We are a start-up supplying small warehouses and parts stores, where pickers spend much of the day walking goods from shelves to packing benches. We need a low, self-driving wheeled robot that carries goods in a fixed tray, loaded and unloaded by hand. The first units must go to pilot customers soon and work among their staff. What we learn there will change later ones.

The robot runs indoors on dry concrete with joints, low door sills and ramps. It turns round in the aisle and parks empty under packing benches. People will push it by the tray and hit its stop buttons hard. A customer's technician must reach fuses and control units with hand tools.

It is a middle-priced product: sound, but not a showpiece. We have a general fabrication and machine shop, and regular suppliers of castings, forgings, extrusions, plastic and rubber parts, gears, springs, finishes and electronics.

| Need | Target or limit |
|---|---|
| Volume | 50 a year |
| Payload | 100 kg, centre up to 240 mm ahead of or behind the tray's middle |
| Goods | two 600 × 400 mm crates side by side |
| Length, width, height | at most 1100, 800, 420 mm |
| Turning on the spot | within a 1300 mm circle |
| Empty mass | at most 65 kg |
| Forward speed, laden, on the level | at least 0.9 m/s |
| Ramps | 1:12, laden |
| Running time | 6 h at a mean draw of 100 W |
| Push on the tray's end | 500 N |
| Blow on a stop button | 100 N |
| Protection | IP20 |
| People, ISO 3691-4 | detects a standing leg (70 mm) and a lying body (200 mm) in both directions of travel |

# The design

## What the tray and the aisle fix

Two crates side by side need 600 × 800 mm. A well of 640 × 940 holds them with room for hands. With a 30 mm rim the tray is 700 × 1000 mm.

I put the drive wheels at mid-length, so the robot turns about its own middle. The tray's bevelled corners then sweep a radius of √(274² + 500²) = 570 mm. Four swivel casters steady it.

For sizing I take the brief's worst mass, 65 + 100 = 165 kg. A caster that hits a sill is taken at 1400 N, 45 degrees upward. That is about three times its worst standing load, worked out below.

| Choice | Kept | Alternative | Why it loses |
|---|---|---|---|
| Drive position | mid-length | 400 mm toward one end | sweeps about 1.9 m |
| Drive suspension | rocker shared with the rear caster | rigid wheels | hang 16.6 mm in the air at the foot of a 1:12 ramp |
| | | separately sprung wheels | their floor load does not grow with the payload |
| Low scanning | front and rear, through slits | two scanners at opposite corners | the tray's supports and the casters stand there |
| Frame | 3 mm aluminium sheet | 1.5 mm steel | weighs 1.46 times as much |
| Cover | formed sheet | injection moulding | a metre-long mould for 50 a year, with changes certain |

## Keeping six wheels on the floor

Each rocker pivots 300 mm behind the drive axle. It carries a drive wheel at its front and a rear caster at its tail. The swing is ±3 degrees, which lets the drive wheel move about 18 mm each way against the casters. The ramp's foot needs 16.6.

The pivot's place is a trade. Moved to 150 mm, a load 240 mm back would lift the front casters with 981 × 90/524 = 168 N. I estimate that the empty robot rests only about 79 N on them. At 300 mm they stay down, on the level, until the load's centre is about 350 mm back.

The price is grip. Driving forward, the front casters touch 374 mm ahead of the axle and the rear ones 424 mm behind it. A central payload puts 981 × 374/674 = 544 N on the pivots, and 544 × 124/424 = 159 N of that reaches the drive wheels. With about 340 N when empty, they carry 500 N.

A traction spring on each side helps the empty robot. It is 77 mm free, 55 fitted and 8.6 N/mm, so it presses with 189 N. It goes in slack, and an M8 screw compresses it.

The rocker is 15 mm plate. Its hub turns on flanged bushes on a 20 mm journal. A sill blow at the rear caster is 990 N up and 990 N rearward, and it presses the drive wheel down with 990 × (124 + 34.5)/300 = 523 N. The pivot takes it all, about 1810 N. At 65 mm outside its boss the journal sees 1810 × 65/785 = 150 MPa. C45 yields at over 300 MPa, so a single blow leaves it straight. But the journal meets its shoulder in a sharp corner, which this sum leaves out. It needs a radius or an undercut there, and its fatigue life must be worked out before release.

## Drive torque against grip

Climbing 1:12 takes 135 N. Rolling resistance at 2 % adds 32 N, and 0.5 m/s² adds 82 N. That makes 249 N, or 12.5 N m a wheel at a radius of 100 mm.

A 200 W motor gives 0.64 N m. Through 30:1 at 92 % this is 17.6 N m, and 3000 rpm becomes 1.05 m/s. The reducer's peak is 40 N m, but the tyres slip first: at a friction of 0.6, 250 N on a wheel passes 15 N m. Its output bearings are rated for 2500 N, against about 310 N standing. The 1.3 N m brake holds about 39 N m at the wheel, and the ramp needs 6.7.

The casters are bought, rated at 90 kg each. With the load 240 mm ahead the front pair carries 981 × 540/674 + 79 = 865 N, or 44 kg each.

## Seeing people under a tray

The tray covers the top, so the scanners look out beneath it. The front one scans at 168.5 mm and the rear one at 167.5, both under the 200 mm of a lying body. Their slits have no pane in the beam. A third rises through the deck into the 65 mm gap under the tray's rim and scans at 296.5 mm to the sides and rear.

Both low scanners sit on shims, because the slit leaves as little as 3.5 mm over the beam under the front button. Reversing is held to 0.3 m/s. From full speed on the level a stop takes 1.05 × 0.3 + 1.05²/2.4 = 0.77 m. Down a 1:12 ramp, with 100 kg at the tray's front end and a friction of 0.5, I reckon 1.56 m. The longest front field is 1.7 m, so that stop must be proved on a ramp, and the top speed there lowered if it runs longer.

## Carrying the tray through the cover

The cover bears no payload. Four posts stand on tubular towers that pass through 26 mm holes in the deck to the frame's beams. One M10 bolt draws each post, tower and beam together.

A 500 N push at the rim puts about 125 × 244 = 31 N m on a front tower's foot. The bolt, at 30 N m, clamps with about 15 kN, which keeps the foot shut up to 15,000 × 3.8 mm = 57 N m.

## Pieces without costly tools

| Family | Material | Process and what it asks |
|---|---|---|
| Pan, cross-members, lidar bridge | 5052-H32, 3 mm | laser and brake; one bend radius, 3 mm |
| Beams, ribs, braces, gussets, lidar shelf | 5052-H32, 6 mm | laser, welded; flat outlines |
| Rockers, caster pads | 6061-T6, 15 mm | laser; seats bored, pads threaded after welding |
| Posts, tray corners | 6061-T6 | milled; pockets with cutter radii |
| Tray tubes, stop bars | 6063-T6 | sawn square |
| Towers, pivot hubs, bosses, spring seats | 6061-T6 | turned |
| Pivot axle | C45 | turned, ground |
| Wheel hub, tyre | 6061-T6, rubber | turned and milled; tyre moulded on |
| Shell, skirts | ABS | thermoformed; leaning walls, rounded edges |
| Hatch lid, windows | ABS, PC | routed from sheet |
| Shell blocks, sensor holders, lidar cup | PA12 | nylon powder printing |

Motors, reducers, casters, scanners, battery, driver, computer and safety relay are bought.

## Leads that follow the rockers

Power runs along the left wall, signals and the brakes' leads along the right, through grommets in the cross-members. Each motor lead crosses the drive bay in a slack bow, so the rocker can swing. The shell's cables lie in clips under the deck and end in two keyed plugs.

## Building and opening it

The frame is welded first, then its bosses are reamed in line. Each rocker is built on the bench with caster and gearmotor, then slid on to the axle from its side. Battery, electronics and scanners go in from above. The finished shell is lowered and plugged in through the hatch, and the tray comes last.

For service, eight screws free the tray and six the hatch lid. Under it lie the fuses, relay, computer and battery. Changing a drive wheel, a scanner or the motor driver means taking off the shell.

## Check against the brief

| Target | Verdict |
|---|---|
| 50 a year | met; no injection moulds or dies |
| 100 kg, 240 mm off centre | balance met on the level; front casters stay down to about 350 mm. On ramps and when braking in reverse the goods' height counts too, and the highest safe stack has to be worked out. The tray's strength needs a load test |
| Two crates | met; well 640 × 940 mm |
| Size | met; 1000 × 700 × 370 mm |
| Turning circle | met; 1140 mm |
| 65 kg | to be tested; budget 50 kg, but the pieces add up to nearer 57 |
| 0.9 m/s | met; 1.05 m/s |
| 1:12 ramp | torque met; grip to be tested. With the load ahead it needs a friction above 0.4 |
| Floor joints | met for a 10 mm gap; a caster sinks 10²/(8 × 37.5) = 0.33 mm, less than the 1 mm it mounts from rest. Wider or stepped joints belong to the question about sills |
| Low door sills | missed from rest, until the pilot sites' sills and the run-up are settled |
| 6 h at 100 W | met; 25.6 V × 30 Ah = 768 Wh against 600 |
| 500 N push | to be tested; tower feet stay shut by calculation |
| 100 N on a stop button | to be tested on the formed wall |
| IP20 | to be tested; a 12.5 mm probe enters the slits, so the covers of the units inside must give the protection |
| Leg and lying body, both directions | missed for a lying body: a heavy load on the rear rim can lift the front scan over it, and a turn can reach one beside a flank. Leg to be tested; scan heights suit |
| Fuses and controls with hand tools | met; fuses, relay and computer with the tray and hatch lid off, but the motor driver only with the shell, the lidar bridge and the electronics plate off too |
| Middle price | not costed; bought units and shop hours must be added up before release |

These weak spots remain open. The model still lacks the pressure-sensitive edges and the front casters' switch named here:
- From rest, with a central load, the robot should mount a sill of only 4 to 5 mm, and with the load 240 mm ahead only about 1 mm. One of 10 mm needs a run-up. Before release the buyer must tell me how high the pilot sites' sills are, and whether a robot halted at one may back off and try again. If so, the run-up must be tested with the load 240 mm ahead; if not, such sills need wedges of 1:12. Until that is settled, the brief's low sills count as missed from rest.
- A person lying wholly beside a flank is below the deck scan. The site's risk assessment must cover that, but a corner swings out there in a turn, so before release each flank also needs a pressure-sensitive edge, lower than 200 mm, tested to stop a turn without injury, if need be at a lower turning speed. Its depth, its carrier across the wheel arch and that speed have to be worked out together. A corner swings out at up to 0.3 m/s, and in the 0.3 s that a stop takes to begin it moves 0.3 × 0.3 = 0.09 m, but the brief's width leaves only 400 − 335 = 65 mm beside the shell. So the response must be quicker or the turn slower.
- A heavy load on the rear rim tips the frame on to its buffers. At 3 degrees the front scan then climbs 1700 × tan 3° = 89 mm over its field and passes above a lying body, so before release the robot needs a switch that keeps it from driving whenever both front casters stay off the floor for longer than a hop over a sill, even if the buffers don't touch yet. It must be tested on the empty robot at a ramp's crest, where the springs lift the front hardest. The front casters are bolted fast to their beam, so what senses the floor has to be worked out: it must tell a lifted caster from one that carries only about 79/2 = 40 N on the level and, with the springs at 257 N on that crest, (79 − 2 × (257 − 189) × 150/674)/2 = 24 N, and survive the sill's 1400 N.
- The shell's deck corners will form thinner than its walls. They must be measured on the first shell, and if they crack or dent under a leaning hand, the sheet has to start thicker.

design.py (build123d, millimetres) builds the pieces and their assembly, and ends with product, the parts list, where each made piece names the folder of its shop programs. Its other words: bodies: what moves as one, the first standing still; joins: how the copies of a body hold; joints: a tree, each at 0 in the pose drawn; stops: copies that meet at the end of a range; couples: gears, screws, belts and cables; rolls: how it runs on the floor; springs: their two ends; cables: drawn only; order: each copy with the way it comes from, and how far; show: about six seconds of the product at work; along: threaded on before the wire is fixed; carries: the load of its use; yearly: how many are made in a year; spec: the ratings, loads, sizes and flows of such a product; drives: what moves each axis; tools: tool points with their payload. Part 1 of 4:

FILE: design.py
"""Warehouse mobile robot with a load tray: two drive wheels, each on a sprung rocker with a rear caster, and two front casters. The front is -y."""
import functools
import math

from build123d import *



# Tray
TRAY_X, TRAY_Y = 350, 500  # half width, half length
TRAY_BEVEL = (76, 50)
TRAY_Z = 340  # underside of the rim
RIM, RIM_WALL = 30, 2  # square tube
CORNER_DEPTH = 43
CORNER_ANGLE = math.degrees(math.atan2(TRAY_BEVEL[1], TRAY_BEVEL[0]))
CORNER_MID = (TRAY_X - TRAY_BEVEL[0] / 2, TRAY_Y - TRAY_BEVEL[1] / 2)
FLOOR_T, FLOOR_LAP, LINER_T = 3, 12, 1.5
RIB_T, RIB_DEPTH, RIB_END, RIB_X, RIB_TAPER = 6, 20, 4, 318, 130  # ribs under the floor
RIB_YS = (-240, 0, 240)
VENT_D, VENT_IN = 4, 60  # weld vent in the underside of each tube

# Posts: x across the corner face, y inward from it
POST_W, POST_DEPTH, POST_ROOT_R, POST_EDGE_R = 30, 40, 12, 3
POST_SEAT_Z, POST_FOOT_Z, POST_FOOT_R = 276, 205, 8
TONGUE_T, TONGUE_LAND, TONGUE_SLOPE = 8.5, 1.5, 30  # the tongue stands 2.5 clear of the formed shell
HEAD_W, HEAD_H, HEAD_T = 88, 28.5, 8
PAD_H, PAD_DEPTH = 12, 32  # the head's step inside the tray corner
STEM_RELIEF = 0.4  # behind the pad the stem ends this far under the tray corner, so that only the pad bears
ROOT_END_X = 21  # behind the pad the root radii end blunt here
HEAD_PLAY, HEAD_POCKET_R = 0.2, 5.5
HEAD_SCREWS = [(-35.5, 21), (35.5, 21)]
TOWER_IN = 29  # axis of the tower behind the corner face

# Shell
SHELL_X, SHELL_Y = 335, 485  # at the height of the windows
SHELL_BEVEL, SHELL_CORNER_R = (57, 38), 30
DECK_Z, HEM_Z, SKIRT_Z = 275, 100, 35
WALL = 3
DRAFT = 1.1  # the walls lean in so that the shell leaves its tool
EDGE_R = 5  # the least that the formed sheet takes
SLOT_Z0, SLOT_Z1 = 161, 190
SLOT_Z, SLOT_R = (SLOT_Z0 + SLOT_Z1) / 2, (SLOT_Z1 - SLOT_Z0) / 2
END_SLOT_X, SIDE_SLOT_Y = 267, 432
SLOT_TAB = [(59, SLOT_Z1), (33, 174)]  # the wall dips into the slot under the button
FRONT_SLIT = (SLOT_Z0 - 2, SLOT_TAB[1][1] + 2)  # sill and tab, trimmed back so that the formed shell's scatter keeps out of the beam
REAR_SLIT = (157, 180)  # sill and tab
SLOT_LAND, TRIM_R = 4, 3.2  # land beside the arch and the cutter's corner
RELIEF = [(236, DECK_Z), (184, 207), (77, 207), (48, 225)]  # half outline on the face
RELIEF_DEPTH, RELIEF_SET_IN, RELIEF_R = 25, (22, 15, 15, 15), 10
BUTTON_Z, BUTTON_HOLE = 199, 16.2
SIDE_ARCH, SIDE_ARCH_R = [(328, SKIRT_Z), (294, 193)], 55
FIN_Y, FIN_R = 430, 25
END_HEM_DEPTH, SIDE_HEM_DEPTH = 38, 25  # how far the hem runs round a corner from each face
END_ARCH, END_ARCH_R = [(251, HEM_Z), (205, 150)], 14
LIDAR_Y, CUP_D = -312, 172
TOWER_D, TOWER_HOLE = 22, 26
RESET_AT = (-130, 248)  # reset button in the rear relief

# Service hatch in the deck, under the tray. Its front window lies over the electronics plate, its rear window over the battery,
# the main fuse and the DIN rail
HATCH_AT, HATCH, HATCH_R, HATCH_PLAY = (-40, 156), (256, 512), 12, 0.5
HATCH_FRAME_T, HATCH_LAP, HATCH_LEDGE, HATCH_BAR, HATCH_HOLE = 2, 12, 4, 16, 4.5
HATCH_BAR_YS = ((HATCH_BAR - HATCH[1]) / 2, -53, (HATCH[1] - HATCH_BAR) / 2)
HATCH_SCREWS = [(x, y) for y in HATCH_BAR_YS for x in (-100, 100)]

# Skirts: x along the wall, y up, z inward from the wall's inner face
SKIRT_T, SKIRT_EDGE_R = 2.5, 4
SIDE_FLANGE = [(324, 140), (300, 176), (262, 209)]
FLANGE_NOTCH_X, FLANGE_PLAY = 268, 0.3  # the flange is notched round the side windows, which place the skirt
SIDE_BACK, SIDE_BACK_R, SIDE_DEPTH = [(251, SKIRT_Z), (218, 190)], 45, 37
END_BACK, END_BACK_R = [(220, HEM_Z), (202, 147)], 10
END_DEPTH = (29, 41)  # at the lower edge and at the top
END_SKIRT_X, END_FLANGE_X, END_FLANGE_Z, SKIRT_TRIM_R = 165, 265, 156.7, 6
SERVICE, SERVICE_Z = (190, 50), 76  # opening in the rear skirt
LIGHT_W, LIGHT_H, LIGHT_IN = 17, 7, 21
SIDE_LIGHT, END_LIGHT = 360, 370
LIGHT_LEAD_X, LIGHT_LEAD_D = 165, 7
FRONT_LEAD_Z = 139  # the front light's lead leaves through the skirt's back, under the scan
REAR_LEAD_X = -LIGHT_LEAD_X  # the rear light's lead rises at its left end, outside the rear scan

# Windows and what stands behind them
WINDOW_T, WINDOW_PLAY = 4, 0.25
PANE_FLANGE_T, END_PANE_LAP, SIDE_PANE_LAP = 1.5, 4, 8  # each pane is rebated, and its flange is bonded behind the wall
SIDE_PANE_Y = 283
PEG_D, PEG_HOLE, PEG_OUT = 2.8, 3, 4.5  # pegs of the shell's blocks in the side panes' flanges, beyond the slot's edge
END_SENSOR_XS, SIDE_SENSOR_Y = (-240, -80, 80, 240), 378
SLIT_Z, FRONT_PANE_IN, PANE_BAND = 180, 52, 7  # under this height both end slots are open from end to end for the scanners
HOLDER, NOSE_UP = (10, 29, 7), 7.5  # each sensor's nose lies this far from one end of its holder
END_NOSE_Z, END_NOSE_TURN = SLIT_Z + HOLDER[0] / 2, 90  # at both ends the holders lie on their sides, over the slit
SENSOR_SCREW_YS = (9, 18)
SENSOR, SENSOR_NOSE, SENSOR_WAY = (10, 28, 2), (10, 6), (10.4, 6.4)  # the nose runs through holder and pane and ends flush
CUP_WALL, CUP_DEPTH, CUP_FLOOR_D, CUP_FLANGE_D = 2.5, 19, 124, 196
CUP_SINK = 0.5  # its rim lies this far under the deck, whose thickness scatters
BLOCK_SCREW_X, BLOCK_DEPTH, BLOCK_FOOT, BLOCK_BACK = 319, 21, 14, 4  # blocks that carry the shell
BLOCK_Y, BLOCK_LENGTH, BLOCK_PITCH = 380, 56, 36
LUG_W, LUG_TOP = 10, 177  # a lug on each front block stands behind the side pane and backs it
REAR_BLOCK_Y, REAR_BLOCK_LENGTH, REAR_BLOCK_PITCH, REAR_BLOCK_TOP = 413, 32, 18, 235

# Frame
PAN_T, BEND_R = 3, 3
PAN_X, PAN_Y, PAN_REAR_Y, PAN_Z = 188, 317, 345, SKIRT_Z  # outside of the side walls, the front and rear ends of their bends, underside
PAN_FLOOR = PAN_Z + PAN_T
PAN_TOP, PAN_TOP_Y = 267, 300
NOSE_X, NOSE_Y0, NOSE_Y = 128, 356, 420
GUSSET_LENGTH = 146
BEAM_Z, BEAM_T = 105, 6
WELD_PLAY, BEAM_ARM_Y, BEAM_LEDGE_Y = 0.3, 250, 306  # the beam lies on the ledges of the pan's walls, and its arms are welded along them
BEAM = [(222, 436), (270, 474), (286, 474), (327, 447), (327, 342), (233, BEAM_ARM_Y), (PAN_X + WELD_PLAY, BEAM_ARM_Y), (PAN_X + WELD_PLAY, BEAM_LEDGE_Y), (176, BEAM_LEDGE_Y), (124, 349)]  # half outline
BEAM_RADII = (20, 10, 10, 20, 10, 10, 3, 2, 6, 20)
REAR_BEAM_Z, REAR_BEAM_Y = 148, 330  # it bridges the rockers, on the rear wall and on the tails of the side walls, and carries the DIN rail
REAR_BEAM, REAR_BEAM_RADII = [*BEAM[:4], (BEAM[3][0], 388), (205, REAR_BEAM_Y)], (*BEAM_RADII[:4], 10, 40)
TAIL_ROOT_Z, TAIL_DEPTH, TAIL_Y = 55, 30, BEAM[0][1]  # a side wall's tail: where it leaves the wall behind the axle boss, and its depth at its end behind the rear rib
BEAM_RIB_X, BEAM_RIB_H, BEAM_RIB_END, BEAM_RIB_TAPER = 300, 34, 12, 45  # a rib across each beam; the rear one is arched for the scanner
BRACE_X, BRACE_LENGTH = 243, 122  # from the front rib, beside each caster, to the gusset's tip
MOTOR_WINDOW_W, MOTOR_WINDOW_TOP = 96, 157  # the reducer swings clear in it with either buffer squeezed to half its height
MOTOR_NOTCH, MOTOR_NOTCH_R = 14, 6  # each motor window runs on through the bend, this far into the floor
WALL_WINDOWS = [(230, 205, 90, 70), (-185, 115, 80, 90), (192, 100, 120, 80), (-35, 218, 70, 50)]  # y, z, width, height
CROSS_Y, CROSS_TOP, CROSS_FLANGE, CROSS_FLANGE_X, CROSS_WINDOW = 113, 185, 47, 168, (130, 50)
LANE, MOTOR_WAY, GROMMET_HOLE, GROMMET_BORE = (160, 150), (150, 100), 28, 22
TOWER_BORE = 12
TOWER_SPIGOT_D, TOWER_SPIGOT_H, TOWER_SEAT_D, TOWER_SEAT_MOUTH, TOWER_THREAD = 15, 5, 16, 17, 30
TOWER_BOLT_HOLE = 14  # drilled after welding; each tower follows its post by up to 2 on the beam before it is bolted tight
TOWER_WASHER = (25, 10.5, 4)  # DIN 7349
TRIM_Y, TRIM_LENGTH, TRIM_SQUEEZE = 105, 360, 1.5
CLINCH = {4: (5.4, 7.9, 2, 0.9), 5: (6.4, 8.7, 2, 0.9), 8: (10.5, 12.7, 5.5, 1.4)}  # hole, body, height, shank
SHELL_HOLE, SHELL_WASHER = 8, (15, 1.2)  # the shell is set on the frame before its screws are tightened

# Casters, plate 95 x 70 with slots from 75 x 45 to 78 x 54
CASTER_X, CASTER_Y, TRAIL = 258, 399, 25
CASTER_D, CASTER_W, CASTER_HUB_D, FORK_W = 75, 32, 54, 44
CASTER_PLATE, CASTER_PLATE_R, CASTER_HOLES, REAR_CASTER_HOLES = (95, 70, 3), 10, (75, 45), (78, 54)
CASTER_BEARING_ZS, RACE_D, RACE_Z, BALL_D, BALLS = (-13.5, 5.5), 44, 93.4, 5, 18

# Drive wheels
WHEEL_D, WHEEL_W, WHEEL_X = 200, 50, 229  # inner face
HUB_D, DISH_D = 176, 166
TYRE_SEAM = 2  # the groove between tread and rim, where the mould seals on the hub
AXLE_Z = WHEEL_D / 2
HUB_LENGTH, WEB_T = 26, 9
WEB_HOLES, WEB_HOLE_D, WEB_HOLE_R = 6, 34, 51
SPIGOT_D, SPIGOT_H, WHEEL_PCD = 32, 6, 50  # spigot, four M6 and a dowel on the reducer's output flange
DOWEL, DOWEL_IN, DOWEL_SEAT, DOWEL_HOLE = (6, 14), 8, 6.02, 6.03  # ISO 2338 h8; it slides into the flange, so no press loads the reducer's bearings
DOWEL_FLOAT, DOWEL_CORE, REAMER_ROOM = 0.5, 5.8, 0.6  # the hub's blind hole shuts the dowel in
DOWEL_DEPTH = DOWEL[1] - DOWEL_IN + DOWEL_FLOAT

# Rockers. Each pairs a drive wheel with the rear caster of its side. The pivots lie far back: the frame keeps its front casters down
# The swing lets them follow the floor 18 above and below the casters, at the foot and crest of a 1:12 ramp
PIVOT_Y, PIVOT_Z, SWING = 300, 72, 3
ROCKER_X, ROCKER_T = 195.5, 15  # inner face; the plate lies under the middle of the stop bar
ROCKER_NOSE, ROCKER_BROW_Y, ROCKER_KEEL, ROCKER_NECK, ROCKER_TAIL_Y, ROCKER_TOP = 58, 50, (330, 40), (365, 88), 435, 131
SADDLE_YS, SADDLE_Z, ROCKER_BACK_Y = (95, 185), 92, 330  # the spring stands in the saddle
PAD_T, PAD_SEAM = 15, 78  # the caster pad has a 6 mm fillet on top, underneath and at its front end; the caster's plate lies lengthwise, 12 clear of the rocker
PIVOT_HUB_D, PIVOT_HUB_LENGTH, PIVOT_FLANGE, PIVOT_PCD = 36, 72, (62, 8), 50
AXLE_D, JOURNAL_D, AXLE_PLAY, END_FLOAT, AXLE_THREAD = 25, 20, 0.04, 0.2, 20
BUSH_D, BUSH_LENGTH, BUSH_FLANGE = 23, 20, (30, 1.5)  # wrapped flanged bush ISO 3547
BUSH_ROOT_R, BUSH_CHAMFER = 1.5, 1.7  # the largest radius under an ISO 3547 flange, and the hub's chamfer that clears it
BOSS_D, BOSS_LENGTH, BOSS_SPIGOT_D, BOSS_SPIGOT = 42, 16, 37, 8  # welded into the pan's walls and reamed in line
BUFFER, BUFFER_STUD, NOSE_BUFFER_Y, TAIL_BUFFER_Y = (20, 10), 10, 25, 424
STOP_BAR, STOP_BAR_WALL, STOP_BAR_Z = 30, 4, 183  # a square tube on each wall, over the rocker: it takes the buffer and the spring's screw

# Traction springs, 8.6 N/mm: 189 N as they sit, 122 to 257 N over the swing. Each goes in slack, and its screw compresses it;
# the screw is driven home with 5 N m and thread-locker
SPRING_Y, SPRING_D, SPRING_WIRE, SPRING_COILS, SPRING_FREE, SPRING_SCREW = 150, 25, 3, 9, 77, 70
SEAT_T, SEAT_SPIGOT, SEAT_SOCKET = 3, (18.4, 12), (8.2, 10)
SEAT_PIN, SEAT_PIN_IN, SEAT_PIN_HOLE = (8, 20), 12, 7.97  # pressed into the saddle
SPRING_FOOT_Z = SADDLE_Z + SEAT_T
SPRING_LENGTH = STOP_BAR_Z + STOP_BAR - SPRING_SCREW + SEAT_SOCKET[1] - SEAT_T - SPRING_FOOT_Z

# Gearmotors: 60 mm frame; pilot 50 and four M5 on 70 at the motor, pilot 80 and six M5 on 92 at the rocker
RATIO, MOTOR_RPM, MOTOR_NM, MOTOR_PEAK_NM, EFFICIENCY = 30, 3000, 0.64, 1.5, 0.92
FRAME, REDUCER_X, REDUCER_LENGTH = 60, ROCKER_X + ROCKER_T, 88
CASE_PILOT, CASE_PCD, CASE_SCREWS, CASE_FLANGE, CASE_NOSE = 80, 92, 6, (104, 7), (72, 24)
MOTOR_PILOT, MOTOR_PCD, MOTOR_SHAFT = 50, 70, 14
MOTOR_LENGTHS = (62, 30, 16)  # motor, brake, encoder
BEARINGS = {"61908": (40, 62, 12), "6002": (15, 32, 9), "6000": (10, 26, 8)}  # bore, outside, width
OUTPUT_BEARING_ZS, MOTOR_BEARING_ZS, SEAL = (4, -24), (-12, -61), (40, 62, 7)

# Lidars: three safety scanners of one type. The front and the rear one hang head down and look through the open slits, low enough
# for a person lying down: the front one 55 degrees to each side, the rear one 45 to the right and 70 to the left.
LIDAR_D, LIDAR_TOP = 90, 271
SCAN_Z, LENS_D, LIDAR_FLANGE_D, LIDAR_FLANGE_T, LIDAR_PCD = 168.5, 8, 118, 4, 104
# Both low scanners lie on four packs of shims, 0 to 2 thick. Before the shell goes on, each scan is set with them to its height
# over the beams within 0.4, at the middle and both ends of its slit
LIDAR_SHIM = (8, 4.1, 1)
REAR_LIDAR_AT, REAR_SCAN_Z, REAR_HEAD_HOLE = (148, 377), 167.5, 76  # beside the DIN rail; its head dips into a hole in the rear beam
SHELF, SHELF_R = 106, 12  # its shelf is welded on top of the rear rib
REAR_RIB_Y, REAR_RIB_RISE_X = REAR_LIDAR_AT[1] + (SHELF - BEAM_T) / 2, -120  # the rear rib rises from here to the shelf
RIB_ARCH_XS, RIB_ARCH_R = (-18, 212), 10  # the arch in the rear rib that the scanner looks through
RIB_TOE = [(180, 6), (165, 3)]  # under the scan, the arch's right foot runs on over the side wall's tail
DECK_LIDAR_Y, DECK_LIDAR_HOLE, LIDAR_SEAT_D = -160, LIDAR_D + 4, LIDAR_D + 0.6
BRIDGE_Z, BRIDGE_Y, BRIDGE_LEG, BRIDGE_LIP = 230, (-300, -95), 32, 18
BRIDGE_EAR, BRIDGE_RELIEF = 8, 3  # four ears lie on ledges of the pan's walls and level both scans
BRIDGE_PLAY = 0.5  # between each leg and its wall: room for both powder coats and for the pull of the welds
BRIDGE_SCREWS, BRIDGE_WINDOW = [(-272, 208), (-134, 208)], (112, -195, 84, 120)

# Electrics
BATTERY, BATTERY_PLAY, BATTERY_STOP = (200, 160, 155), 1, (160, 16, 6)  # it stands under the hatch, between the rear cross-member and a welded stop
BATTERY_X, BATTERY_Y = HATCH_AT[0], CROSS_Y + BATTERY_PLAY + BATTERY[1] / 2
OVER_AXLE = 108  # height of the battery's charge port and of the leads from the rear panel
STRAP_T, STRAP_W, STRAP_FOOT, STRAP_SCREW_X, STRAP_YS = 3, 30, 132, 120, (BATTERY_Y - 45, BATTERY_Y + 45)
BATTERY_PAD, BATTERY_PAD_X, BATTERY_GAP = (40, STRAP_W, 5), 75, 3.5  # foam, squeezed by 30 %
FUSE_PITCH = 78  # the main fuse sits on the rear battery clamp
RAIL_Y, RAIL_Z, RAIL_X, RAIL_SCREW_XS = 348, REAR_BEAM_Z + BEAM_T, (-170, 90), (-140, 60)  # DIN rail 35 x 7.5
DIN_UNITS = {"fuse block": (-129, 56, 62), "contactor": (-82, 36, 68), "converter": (-9, 32, 85), "safety relay": (42, 68, 85)}  # x, width, height
STOP_SOCKET = (20, 22, 14)  # on top of the safety relay, for the plug of the shell's stop and reset buttons
CONTACTOR_PITCH, DIN_DEPTH, DIN_SHOULDER, END_CLAMP = 38, 86, 50, (8, 46, 32)
DRIVER, DRIVER_Z, DRIVER_SCREWS = (170, 37, 90), 100, (150, 70)
FAN, FAN_Z, FAN_PITCH, FAN_HOLE, GUARD_T = (50, 15), 73, 40, 4.3, 1.6
GRILLE_HOLE, GRILLE_PCD = 10, 35
DAMPER, DAMPER_PITCH = (15, 10), (220, 150)
PLATE, PLATE_X, PLATE_Z = (238, 166, 2), HATCH_AT[0], CROSS_TOP + DAMPER[1]
COMPUTER, COMPUTER_X, COMPUTER_SCREWS = (115, 110, 42), -100, (75, 75)  # VESA 75
DRIVER_SOCKETS, DRIVER_SOCKET_IN = {"CAN": -72, "minus": -48, "plus": -24, "logic": 0, "speed": 36, "safety": 62}, 20
AXIS_SOCKETS, MOTOR_SOCKET_IN = {"power": (-9, 19), "encoder": (10, 13)}, 30  # at each end of the driver, for one motor: height over its middle, width
COMPUTER_SOCKETS = {"lidar": (-130, 205), "CAN": (-72, 205), "deck lidar": (-55, 205), "supply": (-55, 217), "network": (-78, 217), "battery": (-100, 217), "rear lidar": (-78, 205), "serial": (32, 222)}  # along the face, height
IMU, IMU_Y, IMU_PITCH = (24, 36, 12), 62, 26
BOARD, BOARD_X, BOARD_SCREWS, STANDOFF_H = (110, 80, 1.6), 22, (100, 70), 10
BOARD_PLUGS = {"supply": (-36, -31), "safety": (-16, -32), "fan": (0, -32), "shell": (27, -32), "computer": (-28, 32), "imu": (-8, 32)}
PANEL, PANEL_Z, PANEL_SCREWS, PANEL_WINDOW = (216, 50, 2), SERVICE_Z, (200, 34), (172, 42)
PANEL_XS, PANEL_THREAD, PANEL_KEY = (-66, -22, 22, 66), 22, (3.2, 13)  # hole 22.3 with key notch, IEC 60947-5-1
JUNCTION, JUNCTION_AT = (60, 44, 22), (130, -400)
CLIP, CLIP_WALL = (24, 16, 16), 1.5
CLIP_LANE, CLIP_YS, TRUNK_CLIP_YS = 300, (-300, -100, 100, 300), (-300, -140, 30, 200)
SENSOR_ROW, FRONT_ROW, REAR_ROW = -439, -410, 440
CLIP_XS = {SENSOR_ROW: (-160, 0, 160), FRONT_ROW: (-180, -80), REAR_ROW: (50, 210)}  # across the deck
WALL_CLIP_Z = 172  # a clip on each wall holds the cables up over the rising gearmotor


# ---------------------------------------------------------------- outlines and places
def tan(degrees):
    return math.tan(math.radians(degrees))


def both_sides(half):
    """A half outline on +x and its mirror image, as one run of points."""
    return [*half, *[(-x, y) for x, y in reversed(half)]]


def along(line, y):
    """The point at height y on the straight through two points."""
    (x0, y0), (x1, y1) = line
    return (x0 + (x1 - x0) * (y - y0) / (y1 - y0), y)


def outline(points, radii=()):
    """A face through the points; radii: {index of a corner: its radius}."""
    with BuildSketch(mode=Mode.PRIVATE) as sketch:
        Polygon(*points, align=None)
        for index, radius in dict(radii).items():
            fillet(sketch.vertices().sort_by_distance((*points[index], 0))[0], radius)
    face = sketch.face()
    return face if face.normal_at().Z > 0 else -face


def octagon(x, y, bevel):
    half = [(x - bevel[0], -y), (x, bevel[1] - y), (x, y - bevel[1]), (x - bevel[0], y)]
    return both_sides(half)


def tray_octagon(inset, corner_inset):
    """The tray's outline, set in along the sides and at the corners."""
    s, c = math.sin(math.radians(CORNER_ANGLE)), math.cos(math.radians(CORNER_ANGLE))
    x, y = TRAY_X - inset, TRAY_Y - inset
    cut = (x - CORNER_MID[0]) * s + (y - CORNER_MID[1]) * c + corner_inset
    return octagon(x, y, (cut / s, cut / c))


SIGNS = [(1, -1), (-1, -1), (1, 1), (-1, 1)]  # front right, front left, rear right, rear left
CORNERS = [Location((sx * CORNER_MID[0], sy * CORNER_MID[1], 0), (0, 0, 90 + sy * (90 - sx * CORNER_ANGLE))) for sx, sy in SIGNS]
TOWERS = [tuple((corner * Pos(0, TOWER_IN)).position)[:2] for corner in CORNERS]
FRONT, RIGHT, REAR, LEFT = (0, -1), (1, 0), (0, 1), (-1, 0)


def wall(side, depth=0.0, lean=DRAFT):
    """The plane of a shell wall, depth under its outer face: x along it, y up, z inward."""
    out = Vector(*side, 0)
    inward = -(out + Vector(0, 0, tan(lean))).normalized()
    foot = out * ((SHELL_X if side[0] else SHELL_Y) + SLOT_Z * tan(lean))
    return Plane(foot + inward * depth, out.cross(Vector(0, 0, 1)), inward)


def side_arch(grow=0.0, low=SKIRT_Z - 15):
    """The opening in the side wall."""
    line = [(x + grow * math.hypot(1, (SIDE_ARCH[0][0] - SIDE_ARCH[1][0]) / (SIDE_ARCH[1][1] - SKIRT_Z)), y) for x, y in SIDE_ARCH]
    points = both_sides([along(line, low), along(line, SIDE_ARCH[1][1] + grow)])
    return outline(points, {1: SIDE_ARCH_R + grow, 2: SIDE_ARCH_R + grow})


def side_hem(hand, reach=SHELL_Y + 15):
    """What is cut away under a corner, seen from the side."""
    line = [SIDE_ARCH[0], (FIN_Y, HEM_Z)]
    points = [along(line, SKIRT_Z - 15), line[1], (reach, HEM_Z), (reach, SKIRT_Z - 15)]
    return outline([(hand * x, y) for x, y in points], {1: FIN_R})


def end_arch(reach=SHELL_X - 17):
    """What is cut away under an end, seen from that end."""
    points = both_sides([(reach, SKIRT_Z - 15), (reach, HEM_Z), *END_ARCH])
    return outline(points, {2: EDGE_R, 3: END_ARCH_R, 4: END_ARCH_R, 5: EDGE_R})


def end_slot(sill, tab):
    points = both_sides([(END_SLOT_X, sill), (END_SLOT_X, SLOT_Z1), SLOT_TAB[0], along(SLOT_TAB, tab)])
    ends = dict.fromkeys((0, 1, 6, 7), SLOT_R - 0.5)
    return outline(points, {**ends, **dict.fromkeys((2, 3, 4, 5), 8)})


def side_slot(hand):
    """A side window's slot: round at the corner, and following the arch at its other end."""
    with BuildSketch(mode=Mode.PRIVATE) as sketch:
        with Locations((hand * SIDE_SLOT_Y / 2, SLOT_Z)):
            RectangleRounded(SIDE_SLOT_Y, 2 * SLOT_R, SLOT_R - 0.5)
        add(side_arch(SLOT_LAND), mode=Mode.SUBTRACT)
        fillet(sketch.vertices().filter_by(lambda v: abs(v.X) < SIDE_ARCH[0][0] and min(abs(v.Y - SLOT_Z0), abs(v.Y - SLOT_Z1)) < 0.01), TRIM_R)
    return sketch.face()


# ---------------------------------------------------------------- shell and skirts
def relief_section(depth, inset):
    """The outline of an end's relief at a depth behind the face, inset into the shell."""
    corners = [Vector(*p) for p in (*RELIEF, (0, RELIEF[-1][1]))]
    lines = []
    for a, b, set_in in zip(corners, corners[1:], RELIEF_SET_IN):
        way = (b - a).normalized()
        slope = set_in / RELIEF_DEPTH
        lines.append((a + Vector(way.Y, -way.X) * (slope * depth - inset * math.hypot(1, slope)), way))
    lines.insert(0, (Vector(0, DECK_Z + 30), Vector(1, 0)))
    half = [p + u * ((q - p).cross(v).Z / u.cross(v).Z) for (p, u), (q, v) in zip(lines, lines[1:])]
    return outline(both_sides([(p.X, p.Y) for p in half]))


def relief(inset):
    """The room that the stepped relief takes out of an end."""
    with BuildPart(mode=Mode.PRIVATE) as room:
        for depth in (-4, RELIEF_DEPTH + inset):
            with BuildSketch(Plane.XY.offset(depth)):
                add(relief_section(depth, inset))
        loft(ruled=True)
        for hollow in (True, False):
            ridges = room.edges().filter_by(lambda e: e.bounding_box().size.Z > 20 and e.center().Y < DECK_Z - 20 and e.geom_type != GeomType.CIRCLE)
            if hollow:
                steps = [e for e in ridges if abs(e.center().X) < RELIEF[3][0] + 12]
                fillet(steps, RELIEF_R - inset)
            else:
                fillet([e for e in ridges if abs(e.center().X) > RELIEF[2][0] - 3], RELIEF_R + inset)
        back = room.faces().sort_by(Axis.Z)[-1]
        fillet(back.edges().filter_by(lambda e: e.center().Y < DECK_Z + 20), EDGE_R + inset)
    return room.part


@functools.cache
def shell_body(inset, low):
    """The solid inside the shell's outer face, or with inset = WALL the room inside it."""
    with BuildPart(mode=Mode.PRIVATE) as body:
        with BuildSketch(Plane.XY.offset(low)):
            add(outline(octagon(SHELL_X, SHELL_Y, SHELL_BEVEL), dict.fromkeys(range(8), SHELL_CORNER_R)))
            offset(amount=(SLOT_Z - low) * tan(DRAFT) - inset)
        extrude(amount=DECK_Z - inset - low, taper=DRAFT)
        rooms = [wall(end).location * relief(inset) for end in (FRONT, REAR)]
        add(rooms, mode=Mode.SUBTRACT)
        deck = body.faces().sort_by(Axis.Z)[-1]
        ends = [body.faces().sort_by(Axis.Y)[k] for k in (0, -1)]
        rims = [e for face in ends for e in face.edges() if e.bounding_box().min.Z > HEM_Z]
        fillet(list({*deck.edges(), *rims}), EDGE_R - inset)
    return body.part


def shell_cuts():
    """The trimmed openings: (side, face, depth)."""
    ends = [(end, face, depth) for end, slit in ((FRONT, FRONT_SLIT), (REAR, REAR_SLIT)) for face, depth in ((end_arch(), END_HEM_DEPTH), (end_slot(*slit), 12), (Pos(0, BUTTON_Z) * Circle(BUTTON_HOLE / 2, mode=Mode.PRIVATE).face(), 8))]
    ends.append((REAR, Pos(*RESET_AT) * Circle(BUTTON_HOLE / 2, mode=Mode.PRIVATE).face(), RELIEF_DEPTH + 11))
    sides = [(side, side_arch(), 8) for side in (RIGHT, LEFT)]
    return ends + sides + [(side, face, depth) for side in (RIGHT, LEFT) for hand in (1, -1) for face, depth in ((side_hem(hand), SIDE_HEM_DEPTH), (side_slot(hand), 8))]


def hatch_opening():
    return Pos(*HATCH_AT) * rounded(HATCH[0] + 2 * HATCH_PLAY, HATCH[1] + 2 * HATCH_PLAY, HATCH_R + HATCH_PLAY)


def make_shell():
    cuts, hatch = shell_cuts(), hatch_opening()
    with BuildPart() as shell:
        add(shell_body(0, SKIRT_Z))
        add(shell_body(WALL, SKIRT_Z - 10), mode=Mode.SUBTRACT)
        for side, face, depth in cuts:
            with BuildSketch(wall(side, -5, lean=0)):
                add(face)
            extrude(amount=depth + 5, mode=Mode.SUBTRACT)
        with BuildSketch(Plane.XY.offset(DECK_Z + 1)):
            with Locations((0, LIDAR_Y)):
                Circle(CUP_D / 2)
            with Locations((0, DECK_LIDAR_Y)):
                Circle(DECK_LIDAR_HOLE / 2)
            with Locations(TOWERS):
                Circle(TOWER_HOLE / 2)
            add(hatch)
        extrude(amount=-8, mode=Mode.SUBTRACT)
    return shell.part


def recess(mouth, mouth_r, back, back_r, back_plane, low):
    """The room in front of a skirt, from its mouth in the wall to its back panel."""
    with BuildPart(mode=Mode.PRIVATE) as room:
        for line, radius, plane in ((mouth, mouth_r, Plane.XY), (back, back_r, back_plane)):
            with BuildSketch(plane):
                add(outline(both_sides([along(line, low), line[1]]), {1: radius, 2: radius}))
        loft(ruled=True)
        panel = room.faces().sort_by(Axis.Z)[-1]
        fillet(panel.edges().filter_by(lambda e: e.center().Y > low + 10), SKIRT_EDGE_R)
    return room.part


@functools.cache
def side_recess():
    return recess(SIDE_ARCH, SIDE_ARCH_R, SIDE_BACK, SIDE_BACK_R, Plane.XY.offset(SIDE_DEPTH), SKIRT_Z - 15)


END_LEAN = math.degrees(math.atan2(END_DEPTH[1] - END_DEPTH[0], END_BACK[1][1] - SKIRT_Z))
END_PANEL = Plane((0, 0, END_DEPTH[0] - SKIRT_Z * tan(END_LEAN)), (1, 0, 0), (0, -tan(END_LEAN), 1))


@functools.cache
def end_recess():
    return recess(END_ARCH, END_ARCH_R, END_BACK, END_BACK_R, END_PANEL, SKIRT_Z - 15)


def side_skirt_outline():
    half = [SIDE_ARCH[0], along([SIDE_ARCH[0], (FIN_Y, HEM_Z)], SKIRT_Z + 11), *SIDE_FLANGE]
    low, arch = SLOT_Z0 - SIDE_PANE_LAP - FLANGE_PLAY, side_arch(SLOT_LAND - FLANGE_PLAY)
    with BuildSketch(mode=Mode.PRIVATE) as notches:
        with Locations((FLANGE_NOTCH_X + 50, low + 50), (-FLANGE_NOTCH_X - 50, low + 50)):
            Rectangle(100, 100)
        add(arch, mode=Mode.SUBTRACT)
        fillet(notches.vertices().filter_by(lambda v: abs(v.X) < SIDE_ARCH[0][0] and v.Y < SIDE_FLANGE[-1][1] and min(abs(v.Y - low), abs(abs(v.X) - FLANGE_NOTCH_X)) < 0.01), SKIRT_TRIM_R)
    with BuildSketch(mode=Mode.PRIVATE) as trim:
        add(outline(both_sides(half), dict.fromkeys(range(1, 9), SKIRT_TRIM_R)))
        add(notches.sketch, mode=Mode.SUBTRACT)
    return trim.face()


def end_skirt_outline():
    half = [(END_SKIRT_X, SKIRT_Z), END_BACK[0], (END_FLANGE_X, HEM_Z), (END_FLANGE_X, HEM_Z + 14), (END_FLANGE_X - 40, END_FLANGE_Z)]
    return outline(both_sides(half), {**dict.fromkeys((0, 2, 3, 4, 5, 6, 7, 9), 3), 1: SKIRT_TRIM_R, 8: SKIRT_TRIM_R})


def service_opening():
    half = [(SERVICE[0] / 2, SERVICE_Z + way * SERVICE[1] / 2) for way in (-1, 1)]
    return outline(both_sides(half), dict.fromkeys(range(4), SKIRT_TRIM_R))


def soffit(mouth_z, back_z, depth):
    """The underside of a skirt's overhang, where the light bar sits: z points down."""
    drop = (mouth_z - back_z) / depth
    return Plane((0, mouth_z - drop * LIGHT_IN, LIGHT_IN), (1, 0, 0), (0, -1, -drop))


SIDE_SOFFIT = soffit(SIDE_ARCH[1][1], SIDE_BACK[1][1], SIDE_DEPTH)
END_TOP = END_PANEL.from_local_coords(END_BACK[1])
END_SOFFIT = soffit(END_ARCH[1][1], END_TOP.Y, END_TOP.Z)
SIDE_LEAD_WAY, REAR_LEAD_WAY = (plane.location * Pos(x, 0) * Rot(180, 0, 0) for plane, x in ((SIDE_SOFFIT, LIGHT_LEAD_X), (END_SOFFIT, REAR_LEAD_X)))  # z into the skirt
FRONT_LEAD_WAY = END_PANEL.location * Pos(LIGHT_LEAD_X, FRONT_LEAD_Z)


def skirt(room, trim, lead_way, opening=None):
    """A formed skirt: one wall over its recess, a bonding flange, and a hole for the light's lead."""
    with BuildPart() as panel:
        add(room.solid().offset_3d(None, SKIRT_T))
        Box(4 * SHELL_X, 2 * DECK_Z, SKIRT_T, align=(Align.CENTER, Align.CENTER, Align.MIN))
        add(room, mode=Mode.SUBTRACT)
        with BuildSketch():
            add(trim)
            if opening:
                add(opening, mode=Mode.SUBTRACT)
        extrude(amount=60, mode=Mode.INTERSECT)
        with Locations(lead_way):
            Cylinder(LIGHT_LEAD_D / 2, 4 * SKIRT_T, mode=Mode.SUBTRACT)
    return panel.part


def make_side_skirt():
    return skirt(side_recess(), side_skirt_outline(), SIDE_LEAD_WAY)


def make_front_skirt():
    return skirt(end_recess(), end_skirt_outline(), FRONT_LEAD_WAY)


def make_rear_skirt():
    return skirt(end_recess(), end_skirt_outline(), REAR_LEAD_WAY, service_opening())


def pane_plug(slot):
    """The part of a pane that fills its slot."""
    with BuildSketch(mode=Mode.PRIVATE) as plug:
        add(slot)
        offset(amount=-WINDOW_PLAY)
    return plug.face()


def front_pane_outline():
    """The flange over the slit, which runs on behind the wall under the button."""
    tab = [(x, z + SIDE_PANE_LAP) for x, z in SLOT_TAB]
    half = [(END_SLOT_X + END_PANE_LAP, SLIT_Z), (END_SLOT_X + END_PANE_LAP, SLOT_Z1 + SIDE_PANE_LAP), tab[0], along(tab, SLIT_Z + PANE_BAND)]
    return outline(both_sides(half), {**dict.fromkeys((1, 6), 17), **dict.fromkeys((2, 3, 4, 5), 8)})


def front_pane_plugs():
    """The two parts of the front pane that fill the slot over the slit."""
    plug = pane_plug(end_slot(*FRONT_SLIT))
    with BuildSketch(mode=Mode.PRIVATE) as plugs:
        add(plug)
        Rectangle(2 * SHELL_X, 2 * SLIT_Z, mode=Mode.SUBTRACT)
        Rectangle(2 * FRONT_PANE_IN, 2 * DECK_Z, mode=Mode.SUBTRACT)
    return plugs.faces()


def side_pane_outline(hand):
    low, high = SLOT_Z0 - SIDE_PANE_LAP, SLOT_Z1 + SIDE_PANE_LAP
    with BuildSketch(mode=Mode.PRIVATE) as sketch:
        add(outline([(hand * x, y) for x, y in ((SIDE_PANE_Y, low), (SIDE_SLOT_Y, low), (SIDE_SLOT_Y, high), (SIDE_PANE_Y, high))], {1: 8, 2: 8, 3: 6}))
        add(side_arch(SLOT_LAND), mode=Mode.SUBTRACT)
        fillet(sketch.vertices().filter_by(lambda v: abs(v.X) < SIDE_ARCH[0][0] and abs(v.Y - low) < 0.01), SKIRT_TRIM_R)
    return sketch.face()


def peg_holes(hand):
    """A front block is pegged under the slot, a rear block over it."""
    rows = ((BLOCK_Y, BLOCK_PITCH, SLOT_Z0 - PEG_OUT), (REAR_BLOCK_Y, REAR_BLOCK_PITCH, SLOT_Z1 + PEG_OUT))
    return [(hand * (y + way * pitch / 2), z) for y, pitch, z in rows for way in (1, -1)]


def sensor_ways(xs, z=SLOT_Z, turn=0):
    return [Pos(x, z) * SlotOverall(*SENSOR_WAY, rotation=90 - turn, mode=Mode.PRIVATE).face() for x in xs]


def window(plugs, rim, ways, pegs=()):
    """A rebated pane, outer face on z = 0, with an opening for each range sensor's nose."""
    with BuildPart() as pane:
        with BuildSketch():
            add(plugs)
        extrude(amount=WINDOW_T - PANE_FLANGE_T)
        with BuildSketch(Plane.XY.offset(WINDOW_T - PANE_FLANGE_T)):
            add(pierced(rim, holes_at(pegs, PEG_HOLE)))
        extrude(amount=PANE_FLANGE_T)
        with BuildSketch():
            add(ways)
        extrude(amount=WINDOW_T, mode=Mode.SUBTRACT)
    return pane.part

def make_front_window():
    """One shape serves both ends."""
    return window(front_pane_plugs(), front_pane_outline(), sensor_ways(END_SENSOR_XS, END_NOSE_Z, END_NOSE_TURN))


def make_side_window():
    return window([pane_plug(side_slot(1))], side_pane_outline(1), sensor_ways([SIDE_SENSOR_Y]), peg_holes(1))


def make_mirrored_side_window():
    return window([pane_plug(side_slot(-1))], side_pane_outline(-1), sensor_ways([-SIDE_SENSOR_Y]), peg_holes(-1))


def make_hatch_lid():
    return plate(pierced(rounded(*HATCH, HATCH_R), holes_at(HATCH_SCREWS, HATCH_HOLE)), WALL)


def make_hatch_frame():
    """Bonded under the deck, it stiffens the opening and takes the lid's screws."""
    windows = [(0, (a + b) / 2, HATCH[0] - 2 * HATCH_LEDGE, b - a - HATCH_BAR) for a, b in zip(HATCH_BAR_YS, HATCH_BAR_YS[1:])]
    rim = rounded(HATCH[0] + 2 * HATCH_LAP, HATCH[1] + 2 * HATCH_LAP, HATCH_R + HATCH_LAP)
    return plate(pierced(rim, holes_at(HATCH_SCREWS, CLINCH[4][0]), windows), HATCH_FRAME_T)


# ---------------------------------------------------------------- tray and posts
def post_outline():
    half = [(POST_W / 2, POST_FOOT_Z), (POST_W / 2, TRAY_Z), (HEAD_W / 2, TRAY_Z), (HEAD_W / 2, TRAY_Z + HEAD_H)]
    return outline(both_sides(half), {0: POST_FOOT_R, 7: POST_FOOT_R, 1: POST_ROOT_R, 6: POST_ROOT_R})


def foot_outline():
    """The plan of the post's lower end, from which the chamfer rises."""
    half = [(POST_W / 2, TONGUE_T - TONGUE_LAND), (POST_W / 2, POST_DEPTH + 20)]
    return outline(both_sides(half), {0: POST_FOOT_R, 3: POST_FOOT_R})


def make_post():
    with BuildPart() as post:
        with BuildSketch(Plane.XZ):
            add(post_outline())
        extrude(amount=-POST_DEPTH)
        stem_edges = post.faces().sort_by(Axis.Y)[0].edges().filter_by(lambda e: e.center().Z < TRAY_Z + 0.1)
        fillet(stem_edges, POST_EDGE_R)
        # chamfered foot
        with BuildPart(mode=Mode.INTERSECT):
            with BuildSketch(Plane.XY.offset(POST_FOOT_Z)):
                add(foot_outline())
            extrude(amount=TRAY_Z + HEAD_H - POST_FOOT_Z + 1, taper=-TONGUE_SLOPE)
        # steps in the back: the tongue, the pad and the face of the head
        for depth, low, high in ((TONGUE_T, POST_FOOT_Z - 1, POST_SEAT_Z), (PAD_DEPTH, TRAY_Z - STEM_RELIEF, TRAY_Z + RIM), (HEAD_T, TRAY_Z + PAD_H, TRAY_Z + RIM)):
            with Locations((0, depth, low)):
                Box(2 * HEAD_W, POST_DEPTH, high - low, align=(Align.CENTER, Align.MIN, Align.MIN), mode=Mode.SUBTRACT)
        with Locations(*[(way * (ROOT_END_X + POST_ROOT_R / 2), PAD_DEPTH, TRAY_Z) for way in (1, -1)]):
            Box(POST_ROOT_R, POST_DEPTH, POST_ROOT_R, align=(Align.CENTER, Align.MIN, Align.CENTER), mode=Mode.SUBTRACT)
        with Locations(Location((0, TOWER_IN, POST_SEAT_Z), (180, 0, 0))):
            CounterBoreHole(5, TOWER_SEAT_D / 2, TOWER_SPIGOT_H + 1, TOWER_THREAD + 5)
            Cone(TOWER_SEAT_MOUTH / 2, 0, TOWER_SEAT_MOUTH / 2, rotation=(180, 0, 0), align=UP, mode=Mode.SUBTRACT)
        with Locations(*[Location((x, y, TRAY_Z), (180, 0, 0)) for x, y in HEAD_SCREWS]):
            CounterSinkHole(3.3, 6.75, PAD_H + 1, 90)
    return post.part


def tray_corner_outline(hand):
    """A corner piece in the post's frame; hand = -1 is its mirror image."""
    outer, inner = tray_octagon(0, 0), tray_octagon(RIM, CORNER_DEPTH)
    plan = [outer[0], outer[1], (TRAY_X, inner[1][1]), inner[1], inner[0], (inner[0][0], -TRAY_Y)]
    local = [(CORNERS[0].inverse() * Pos(*p)).position for p in plan]
    return outline([(hand * p.X, p.Y) for p in local])


def head_pockets():
    """The two pockets for a post's head, open to the corner face: (outline, height)."""
    x = HEAD_W / 2 + HEAD_PLAY
    return [(outline(both_sides([(x, -10), (x, depth + HEAD_POCKET_R + 0.5)]), {1: HEAD_POCKET_R, 2: HEAD_POCKET_R}), height) for depth, height in ((PAD_DEPTH, PAD_H), (HEAD_T, HEAD_H + HEAD_PLAY))]


CORNER_THREAD = 11


def tray_corner(hand):
    with BuildPart() as corner:
        extrude(tray_corner_outline(hand), amount=RIM)
        for face, height in head_pockets():
            extrude(face, amount=height, mode=Mode.SUBTRACT)
        with Locations(*[Location((x, y, PAD_H), (180, 0, 0)) for x, y in HEAD_SCREWS]):
            Hole(3, CORNER_THREAD + 2)
    return corner.part


def make_tray_corner_a():
    return tray_corner(1)


def make_tray_corner_b():
    return tray_corner(-1)


WELL = tray_octagon(RIM, CORNER_DEPTH)
END_TUBE, SIDE_TUBE = 2 * WELL[0][0], -2 * WELL[1][1]
VENT_Y = RIM / 2 - 8


def rim_tube(length):
    with BuildPart() as tube:
        with BuildSketch(Plane.YZ):
            Rectangle(RIM, RIM)
            Rectangle(RIM - 2 * RIM_WALL, RIM - 2 * RIM_WALL, mode=Mode.SUBTRACT)
        extrude(amount=length / 2, both=True)
        with Locations((length / 2 - VENT_IN, -VENT_Y, -RIM / 2)):
            Cylinder(VENT_D / 2, 3 * RIM_WALL, mode=Mode.SUBTRACT)
    return tube.part


def make_tray_side_tube():
    return rim_tube(SIDE_TUBE)


def make_tray_end_tube():
    return rim_tube(END_TUBE)


def plate(face, thickness):
    with BuildPart() as flat:
        extrude(face, amount=thickness)
    return flat.part


def make_tray_floor():
    return plate(outline(tray_octagon(RIM - FLOOR_LAP, POST_DEPTH + 1), dict.fromkeys(range(8), 3)), FLOOR_T)


def make_tray_liner():
    return plate(outline(tray_octagon(RIM + 0.5, CORNER_DEPTH + 0.5)), LINER_T)


def make_tray_rib():
    half = [(RIB_X, 0), (RIB_X, -RIB_END), (RIB_X - RIB_TAPER, -RIB_DEPTH)]
    return plate(outline(both_sides(half), {2: 50, 3: 50}), RIB_T)


# ---------------------------------------------------------------- printed fittings of the shell
UP, DOWN = (Align.CENTER, Align.CENTER, Align.MIN), (Align.CENTER, Align.CENTER, Align.MAX)


def turned(profile):
    """A solid of revolution about z through the points (radius, z)."""
    with BuildPart() as body:
        with BuildSketch(Plane.XZ):
            Polygon(*profile, align=None)
        revolve(axis=Axis.Z)
    return body.part


def grid(width, height, x=0, y=0):
    return [(x + sx * width / 2, y + sy * height / 2) for sx, sy in SIGNS]


def ring(diameter, count=4, start=45):
    return [tuple(Vector(diameter / 2, 0).rotate(Axis.Z, start + 360 * k / count))[:2] for k in range(count)]


def make_lidar_cup():
    rim, floor, hole = CUP_D / 2 - 0.2, CUP_FLOOR_D / 2, LIDAR_D / 2 + 2
    return turned([(rim, -CUP_SINK), (rim - 4, -CUP_SINK), (rim - 5, -5), (floor, -CUP_DEPTH), (hole, -CUP_DEPTH), (hole, -CUP_DEPTH - CUP_WALL), (floor + 1, -CUP_DEPTH - CUP_WALL),
                   (rim - 2, -WALL - 3.5), (rim, -WALL - CUP_WALL), (CUP_FLANGE_D / 2, -WALL - CUP_WALL), (CUP_FLANGE_D / 2, -WALL), (rim, -WALL)])


def make_sensor_holder():
    """About the sensor's nose."""
    with BuildPart() as holder:
        with Locations((0, HOLDER[1] / 2 - NOSE_UP)):
            Box(*HOLDER, align=UP)
        fillet(holder.edges().filter_by(Axis.Z), 1.5)
        with BuildSketch():
            SlotOverall(*SENSOR_WAY, rotation=90)
        extrude(amount=HOLDER[2], mode=Mode.SUBTRACT)
        with Locations(*[(0, y, HOLDER[2]) for y in SENSOR_SCREW_YS]):
            Hole(0.85, HOLDER[2])
    return holder.part


def shell_block(foot_z, length, pitch, face, peg_z):
    """A block on a beam, x outward from its screws. face: (depth inside the wall, height over the floor) up its bonded side and over its top."""
    def spot(depth, z):
        return (SHELL_X - WALL + (SLOT_Z - z) * tan(DRAFT) - BLOCK_SCREW_X - depth, z - foot_z)

    back, (peg_x, peg_height) = spot(BLOCK_DEPTH, foot_z)[0], spot(PANE_FLANGE_T, peg_z)
    with BuildPart() as block:
        with BuildSketch(Plane.XZ):
            Polygon((back, 0), *[spot(*p) for p in face], (back, BLOCK_FOOT), align=None)
        extrude(amount=length / 2, both=True)
        with Locations(*[Location((peg_x, way * pitch / 2, peg_height), (0, 90, 0)) for way in (1, -1)]):
            Cylinder(PEG_D / 2, 2 * (PANE_FLANGE_T - 0.2))
        with Locations(*[Location((0, way * pitch / 2, 0), (180, 0, 0)) for way in (1, -1)]):
            Hole(3, 12)
    return block.part


def front_shell_block(hand):
    """hand = -1 is its mirror image."""
    foot, step, top, inside = BEAM_Z + BEAM_T, SLOT_Z0 - SIDE_PANE_LAP - 0.5, SLOT_Z0 - 1.5, PANE_FLANGE_T + BLOCK_BACK
    face = [(0, foot), (0, step), (PANE_FLANGE_T, step), (PANE_FLANGE_T, LUG_TOP), (inside, LUG_TOP), (inside, foot + 2 * BLOCK_FOOT)]
    body = shell_block(foot, BLOCK_LENGTH, BLOCK_PITCH, face, SLOT_Z0 - PEG_OUT)
    with BuildPart() as block:
        add(body)
        with Locations((0, hand * LUG_W, top - foot)):
            Box(4 * BLOCK_DEPTH, BLOCK_LENGTH, LUG_TOP, align=UP, mode=Mode.SUBTRACT)
    return block.part


def make_shell_block():
    return front_shell_block(1)


def make_mirrored_shell_block():
    return front_shell_block(-1)


def make_rear_shell_block():
    foot, step = REAR_BEAM_Z + BEAM_T, SLOT_Z1 + SIDE_PANE_LAP + 0.5
    face = [(PANE_FLANGE_T, foot), (PANE_FLANGE_T, step), (0, step), (0, REAR_BLOCK_TOP), (BLOCK_BACK, REAR_BLOCK_TOP), (2 * BLOCK_BACK, step)]
    return shell_block(foot, REAR_BLOCK_LENGTH, REAR_BLOCK_PITCH, face, SLOT_Z1 + PEG_OUT)


# ---------------------------------------------------------------- frame
# A sheet piece is a panel: (face, folds). A fold is (middle of the edge, way out, width, +1 up or -1 down, next panel),
# and the next panel has x along the bend and y = 0 where the bend ends.
def pierced(face, holes=(), windows=()):
    """A face with round holes (x, y, d) and rounded windows (x, y, width, height)."""
    with BuildSketch(mode=Mode.PRIVATE) as sketch:
        add(face)
        for x, y, d in holes:
            with Locations((x, y)):
                Circle(d / 2, mode=Mode.SUBTRACT)
        for x, y, width, height in windows:
            with Locations((x, y)):
                RectangleRounded(width, height, 8, mode=Mode.SUBTRACT)
    return sketch.face()


def holes_at(places, diameter):
    return [(x, y, diameter) for x, y in places]


def flange(width, height, radius=4):
    return outline(both_sides([(width / 2, 0), (width / 2, height)]), {1: radius, 2: radius})


def folded(panel, thickness, radius):
    """Bends a panel and its flanges square."""
    todo = [(Plane.XY, panel)]
    with BuildPart() as sheet:
        while todo:
            plane, (face, folds) = todo.pop()
            extrude(plane * face, amount=thickness, dir=plane.z_dir)
            for middle, way, width, sense, child in folds:
                at, out, normal = plane.from_local_coords(middle), plane.x_dir * way[0] + plane.y_dir * way[1], plane.z_dir
                edge = out.cross(normal)
                pivot = at + normal * (radius + thickness if sense > 0 else -radius)
                with BuildSketch(Plane(at + normal * thickness / 2, edge, out)):
                    Rectangle(width, thickness)
                revolve(axis=Axis(pivot, edge * sense), revolution_arc=90)
                todo.append((Plane(pivot + out * (radius + thickness * (sense > 0)), edge, -out * sense), child))
    return sheet.part


SETBACK = PAN_T + BEND_R
STRAP_SCREWS = [(BATTERY_X + x, y) for y in STRAP_YS for x in (-STRAP_SCREW_X, STRAP_SCREW_X)]
RAIL_SCREWS, FUSE_SCREWS = [(x, RAIL_Y) for x in RAIL_SCREW_XS], [(way * FUSE_PITCH / 2, 0) for way in (-1, 1)]
FAN_SCREWS, PANEL_HOLES = grid(FAN_PITCH, FAN_PITCH, y=FAN_Z), grid(*PANEL_SCREWS, y=PANEL_Z)
GUSSET_WAY = Vector(PAN_X - NOSE_X, PAN_Y - NOSE_Y0).normalized()


def pan_panel():
    def upright(face, hand=1):
        face = face if hand > 0 else -face.mirror(Plane.YZ)
        face = face if face.normal_at().Z > 0 else -face
        return Pos(0, -PAN_Z - SETBACK) * face, []

    low = PAN_Z + SETBACK
    ledge_y, ledge_z = BRIDGE_Y[1], BRIDGE_Z - PAN_T
    tail = [(PAN_REAR_Y, low), (PAN_REAR_Y, TAIL_ROOT_Z), (TAIL_Y, REAR_BEAM_Z - TAIL_DEPTH), (TAIL_Y, REAR_BEAM_Z), (PAN_TOP_Y, REAR_BEAM_Z), (PAN_TOP_Y, PAN_TOP)]
    head = [(ledge_y, PAN_TOP), (ledge_y, ledge_z), (-PAN_TOP_Y, ledge_z), (-PAN_TOP_Y, BEAM_Z), (-PAN_Y, BEAM_Z), (-PAN_Y, low)]
    profile = outline(tail + head, {1: 20, 2: 10, 4: 20, 5: 12, 6: 12, 7: 3, 9: 3})
    motor = (0, MOTOR_WINDOW_TOP / 2, MOTOR_WINDOW_W, MOTOR_WINDOW_TOP)
    middle, length = (PAN_REAR_Y - PAN_Y) / 2, PAN_REAR_Y + PAN_Y
    side = Pos(-middle, 0) * pierced(profile, [(PIVOT_Y, PIVOT_Z, BOSS_SPIGOT_D + WELD_PLAY), *holes_at(BRIDGE_SCREWS, 5)], [motor, *WALL_WINDOWS])
    front, rear = (outline(both_sides([(NOSE_X, low), (NOSE_X, top)])) for top in (BEAM_Z, REAR_BEAM_Z))
    front = pierced(front, [*[(x, FAN_Z + y, GRILLE_HOLE) for x, y in ring(GRILLE_PCD, 8, 22.5)], *holes_at(FAN_SCREWS, 4.5)])
    rear = pierced(rear, holes_at(PANEL_HOLES, CLINCH[4][0]), [(0, PANEL_Z, *PANEL_WINDOW)])
    x = PAN_X - SETBACK
    quarter = [(x, PAN_Y), along([(NOSE_X, NOSE_Y0), (PAN_X, PAN_Y)], PAN_Y + 9), (NOSE_X, NOSE_Y0), (NOSE_X, NOSE_Y - SETBACK)]
    floor = outline(both_sides([*[(x, -y) for x, y in reversed(quarter)], *[(x, y + 2 * middle) for x, y in quarter[:3]], quarter[3]]))
    floor = pierced(floor, holes_at(STRAP_SCREWS, CLINCH[5][0]))
    return floor, [((x, middle), RIGHT, length, 1, upright(side, -1)), ((-x, middle), LEFT, length, 1, upright(side)),
                   ((0, SETBACK - NOSE_Y), FRONT, 2 * NOSE_X, 1, upright(front)), ((0, NOSE_Y - SETBACK), REAR, 2 * NOSE_X, 1, upright(rear))]


def motor_notches():
    """The plan of the motor windows, across the bends and into the floor."""
    return [Pos(way * PAN_X, 0) * rounded(2 * MOTOR_NOTCH, MOTOR_WINDOW_W, MOTOR_NOTCH_R) for way in (1, -1)]


def make_base_pan():
    sheet, notches = folded(pan_panel(), PAN_T, BEND_R), motor_notches()
    with BuildPart() as pan:
        add(sheet)
        with BuildSketch():
            add(notches)
        extrude(amount=2 * SETBACK, mode=Mode.SUBTRACT)
    return pan.part


GROMMETS = [(way * x, z) for x, z in (LANE, MOTOR_WAY) for way in (1, -1)]
DRIVER_HOLES, DAMPERS = grid(*DRIVER_SCREWS, y=DRIVER_Z), grid(*DAMPER_PITCH, PLATE_X)


def cross_panel():
    """One piece serves front and rear, so its lip has the dampers' holes both ways round."""
    x, top = PAN_X - PAN_T - WELD_PLAY, CROSS_TOP - SETBACK
    web = outline(both_sides([(x - 6, PAN_FLOOR), (x, PAN_FLOOR + 6), (x, top - 6), (CROSS_FLANGE_X, top - 6), (CROSS_FLANGE_X, top)]), {3: 2, 6: 2})
    web = pierced(web, holes_at(GROMMETS, GROMMET_HOLE) + holes_at(DRIVER_HOLES, 4.5), [(0, DRIVER_Z, *CROSS_WINDOW)])
    dampers = [(way * x, CROSS_Y - SETBACK - y) for x, y in DAMPERS[2:] for way in (1, -1)]
    lip = pierced(flange(2 * CROSS_FLANGE_X, CROSS_FLANGE - SETBACK), holes_at(dampers, CLINCH[4][0]))
    return web, [((0, top), (0, 1), 2 * CROSS_FLANGE_X, 1, (lip, []))]


def make_cross_member():
    return folded(cross_panel(), PAN_T, BEND_R)


def make_gusset():
    return plate(outline([(0, PAN_Z), (GUSSET_LENGTH, PAN_Z), (GUSSET_LENGTH, BEAM_Z), (0, BEAM_Z)], {1: 6}), BEAM_T)


CASTER_NUTS = [place for way in (1, -1) for place in grid(*CASTER_HOLES, way * CASTER_X, CASTER_Y)]


def beam_blank(half, radii, block_y, block_pitch):
    holes = holes_at(grid(2 * BLOCK_SCREW_X, block_pitch, y=block_y), SHELL_HOLE)
    return pierced(outline(both_sides(half), enumerate(radii + radii[::-1])), holes)


def caster_beam_blank():
    return beam_blank(BEAM, BEAM_RADII, BLOCK_Y, BLOCK_PITCH)


def rear_beam_blank():
    return pierced(beam_blank(REAR_BEAM, REAR_BEAM_RADII, REAR_BLOCK_Y, REAR_BLOCK_PITCH), [(*REAR_LIDAR_AT, REAR_HEAD_HOLE)])


def make_caster_beam():
    return plate(pierced(caster_beam_blank(), holes_at(CASTER_NUTS, CLINCH[8][0]) + holes_at(TOWERS[2:], TOWER_BOLT_HOLE)), BEAM_T)


def make_rear_beam():
    return plate(pierced(rear_beam_blank(), holes_at(RAIL_SCREWS, 4) + holes_at(TOWERS[2:], TOWER_BOLT_HOLE)), BEAM_T)


def make_beam_rib():
    half = [(BEAM_RIB_X, 0), (BEAM_RIB_X, BEAM_RIB_END), (BEAM_RIB_X - BEAM_RIB_TAPER, BEAM_RIB_H)]
    return plate(outline(both_sides(half), {1: 4, 2: 20, 3: 20, 4: 4}), BEAM_T)


LIDAR_Z = BRIDGE_Z + LIDAR_SHIM[2]  # under the front scanner's flange
SHELF_Z = BRIDGE_Z + REAR_SCAN_Z - SCAN_Z
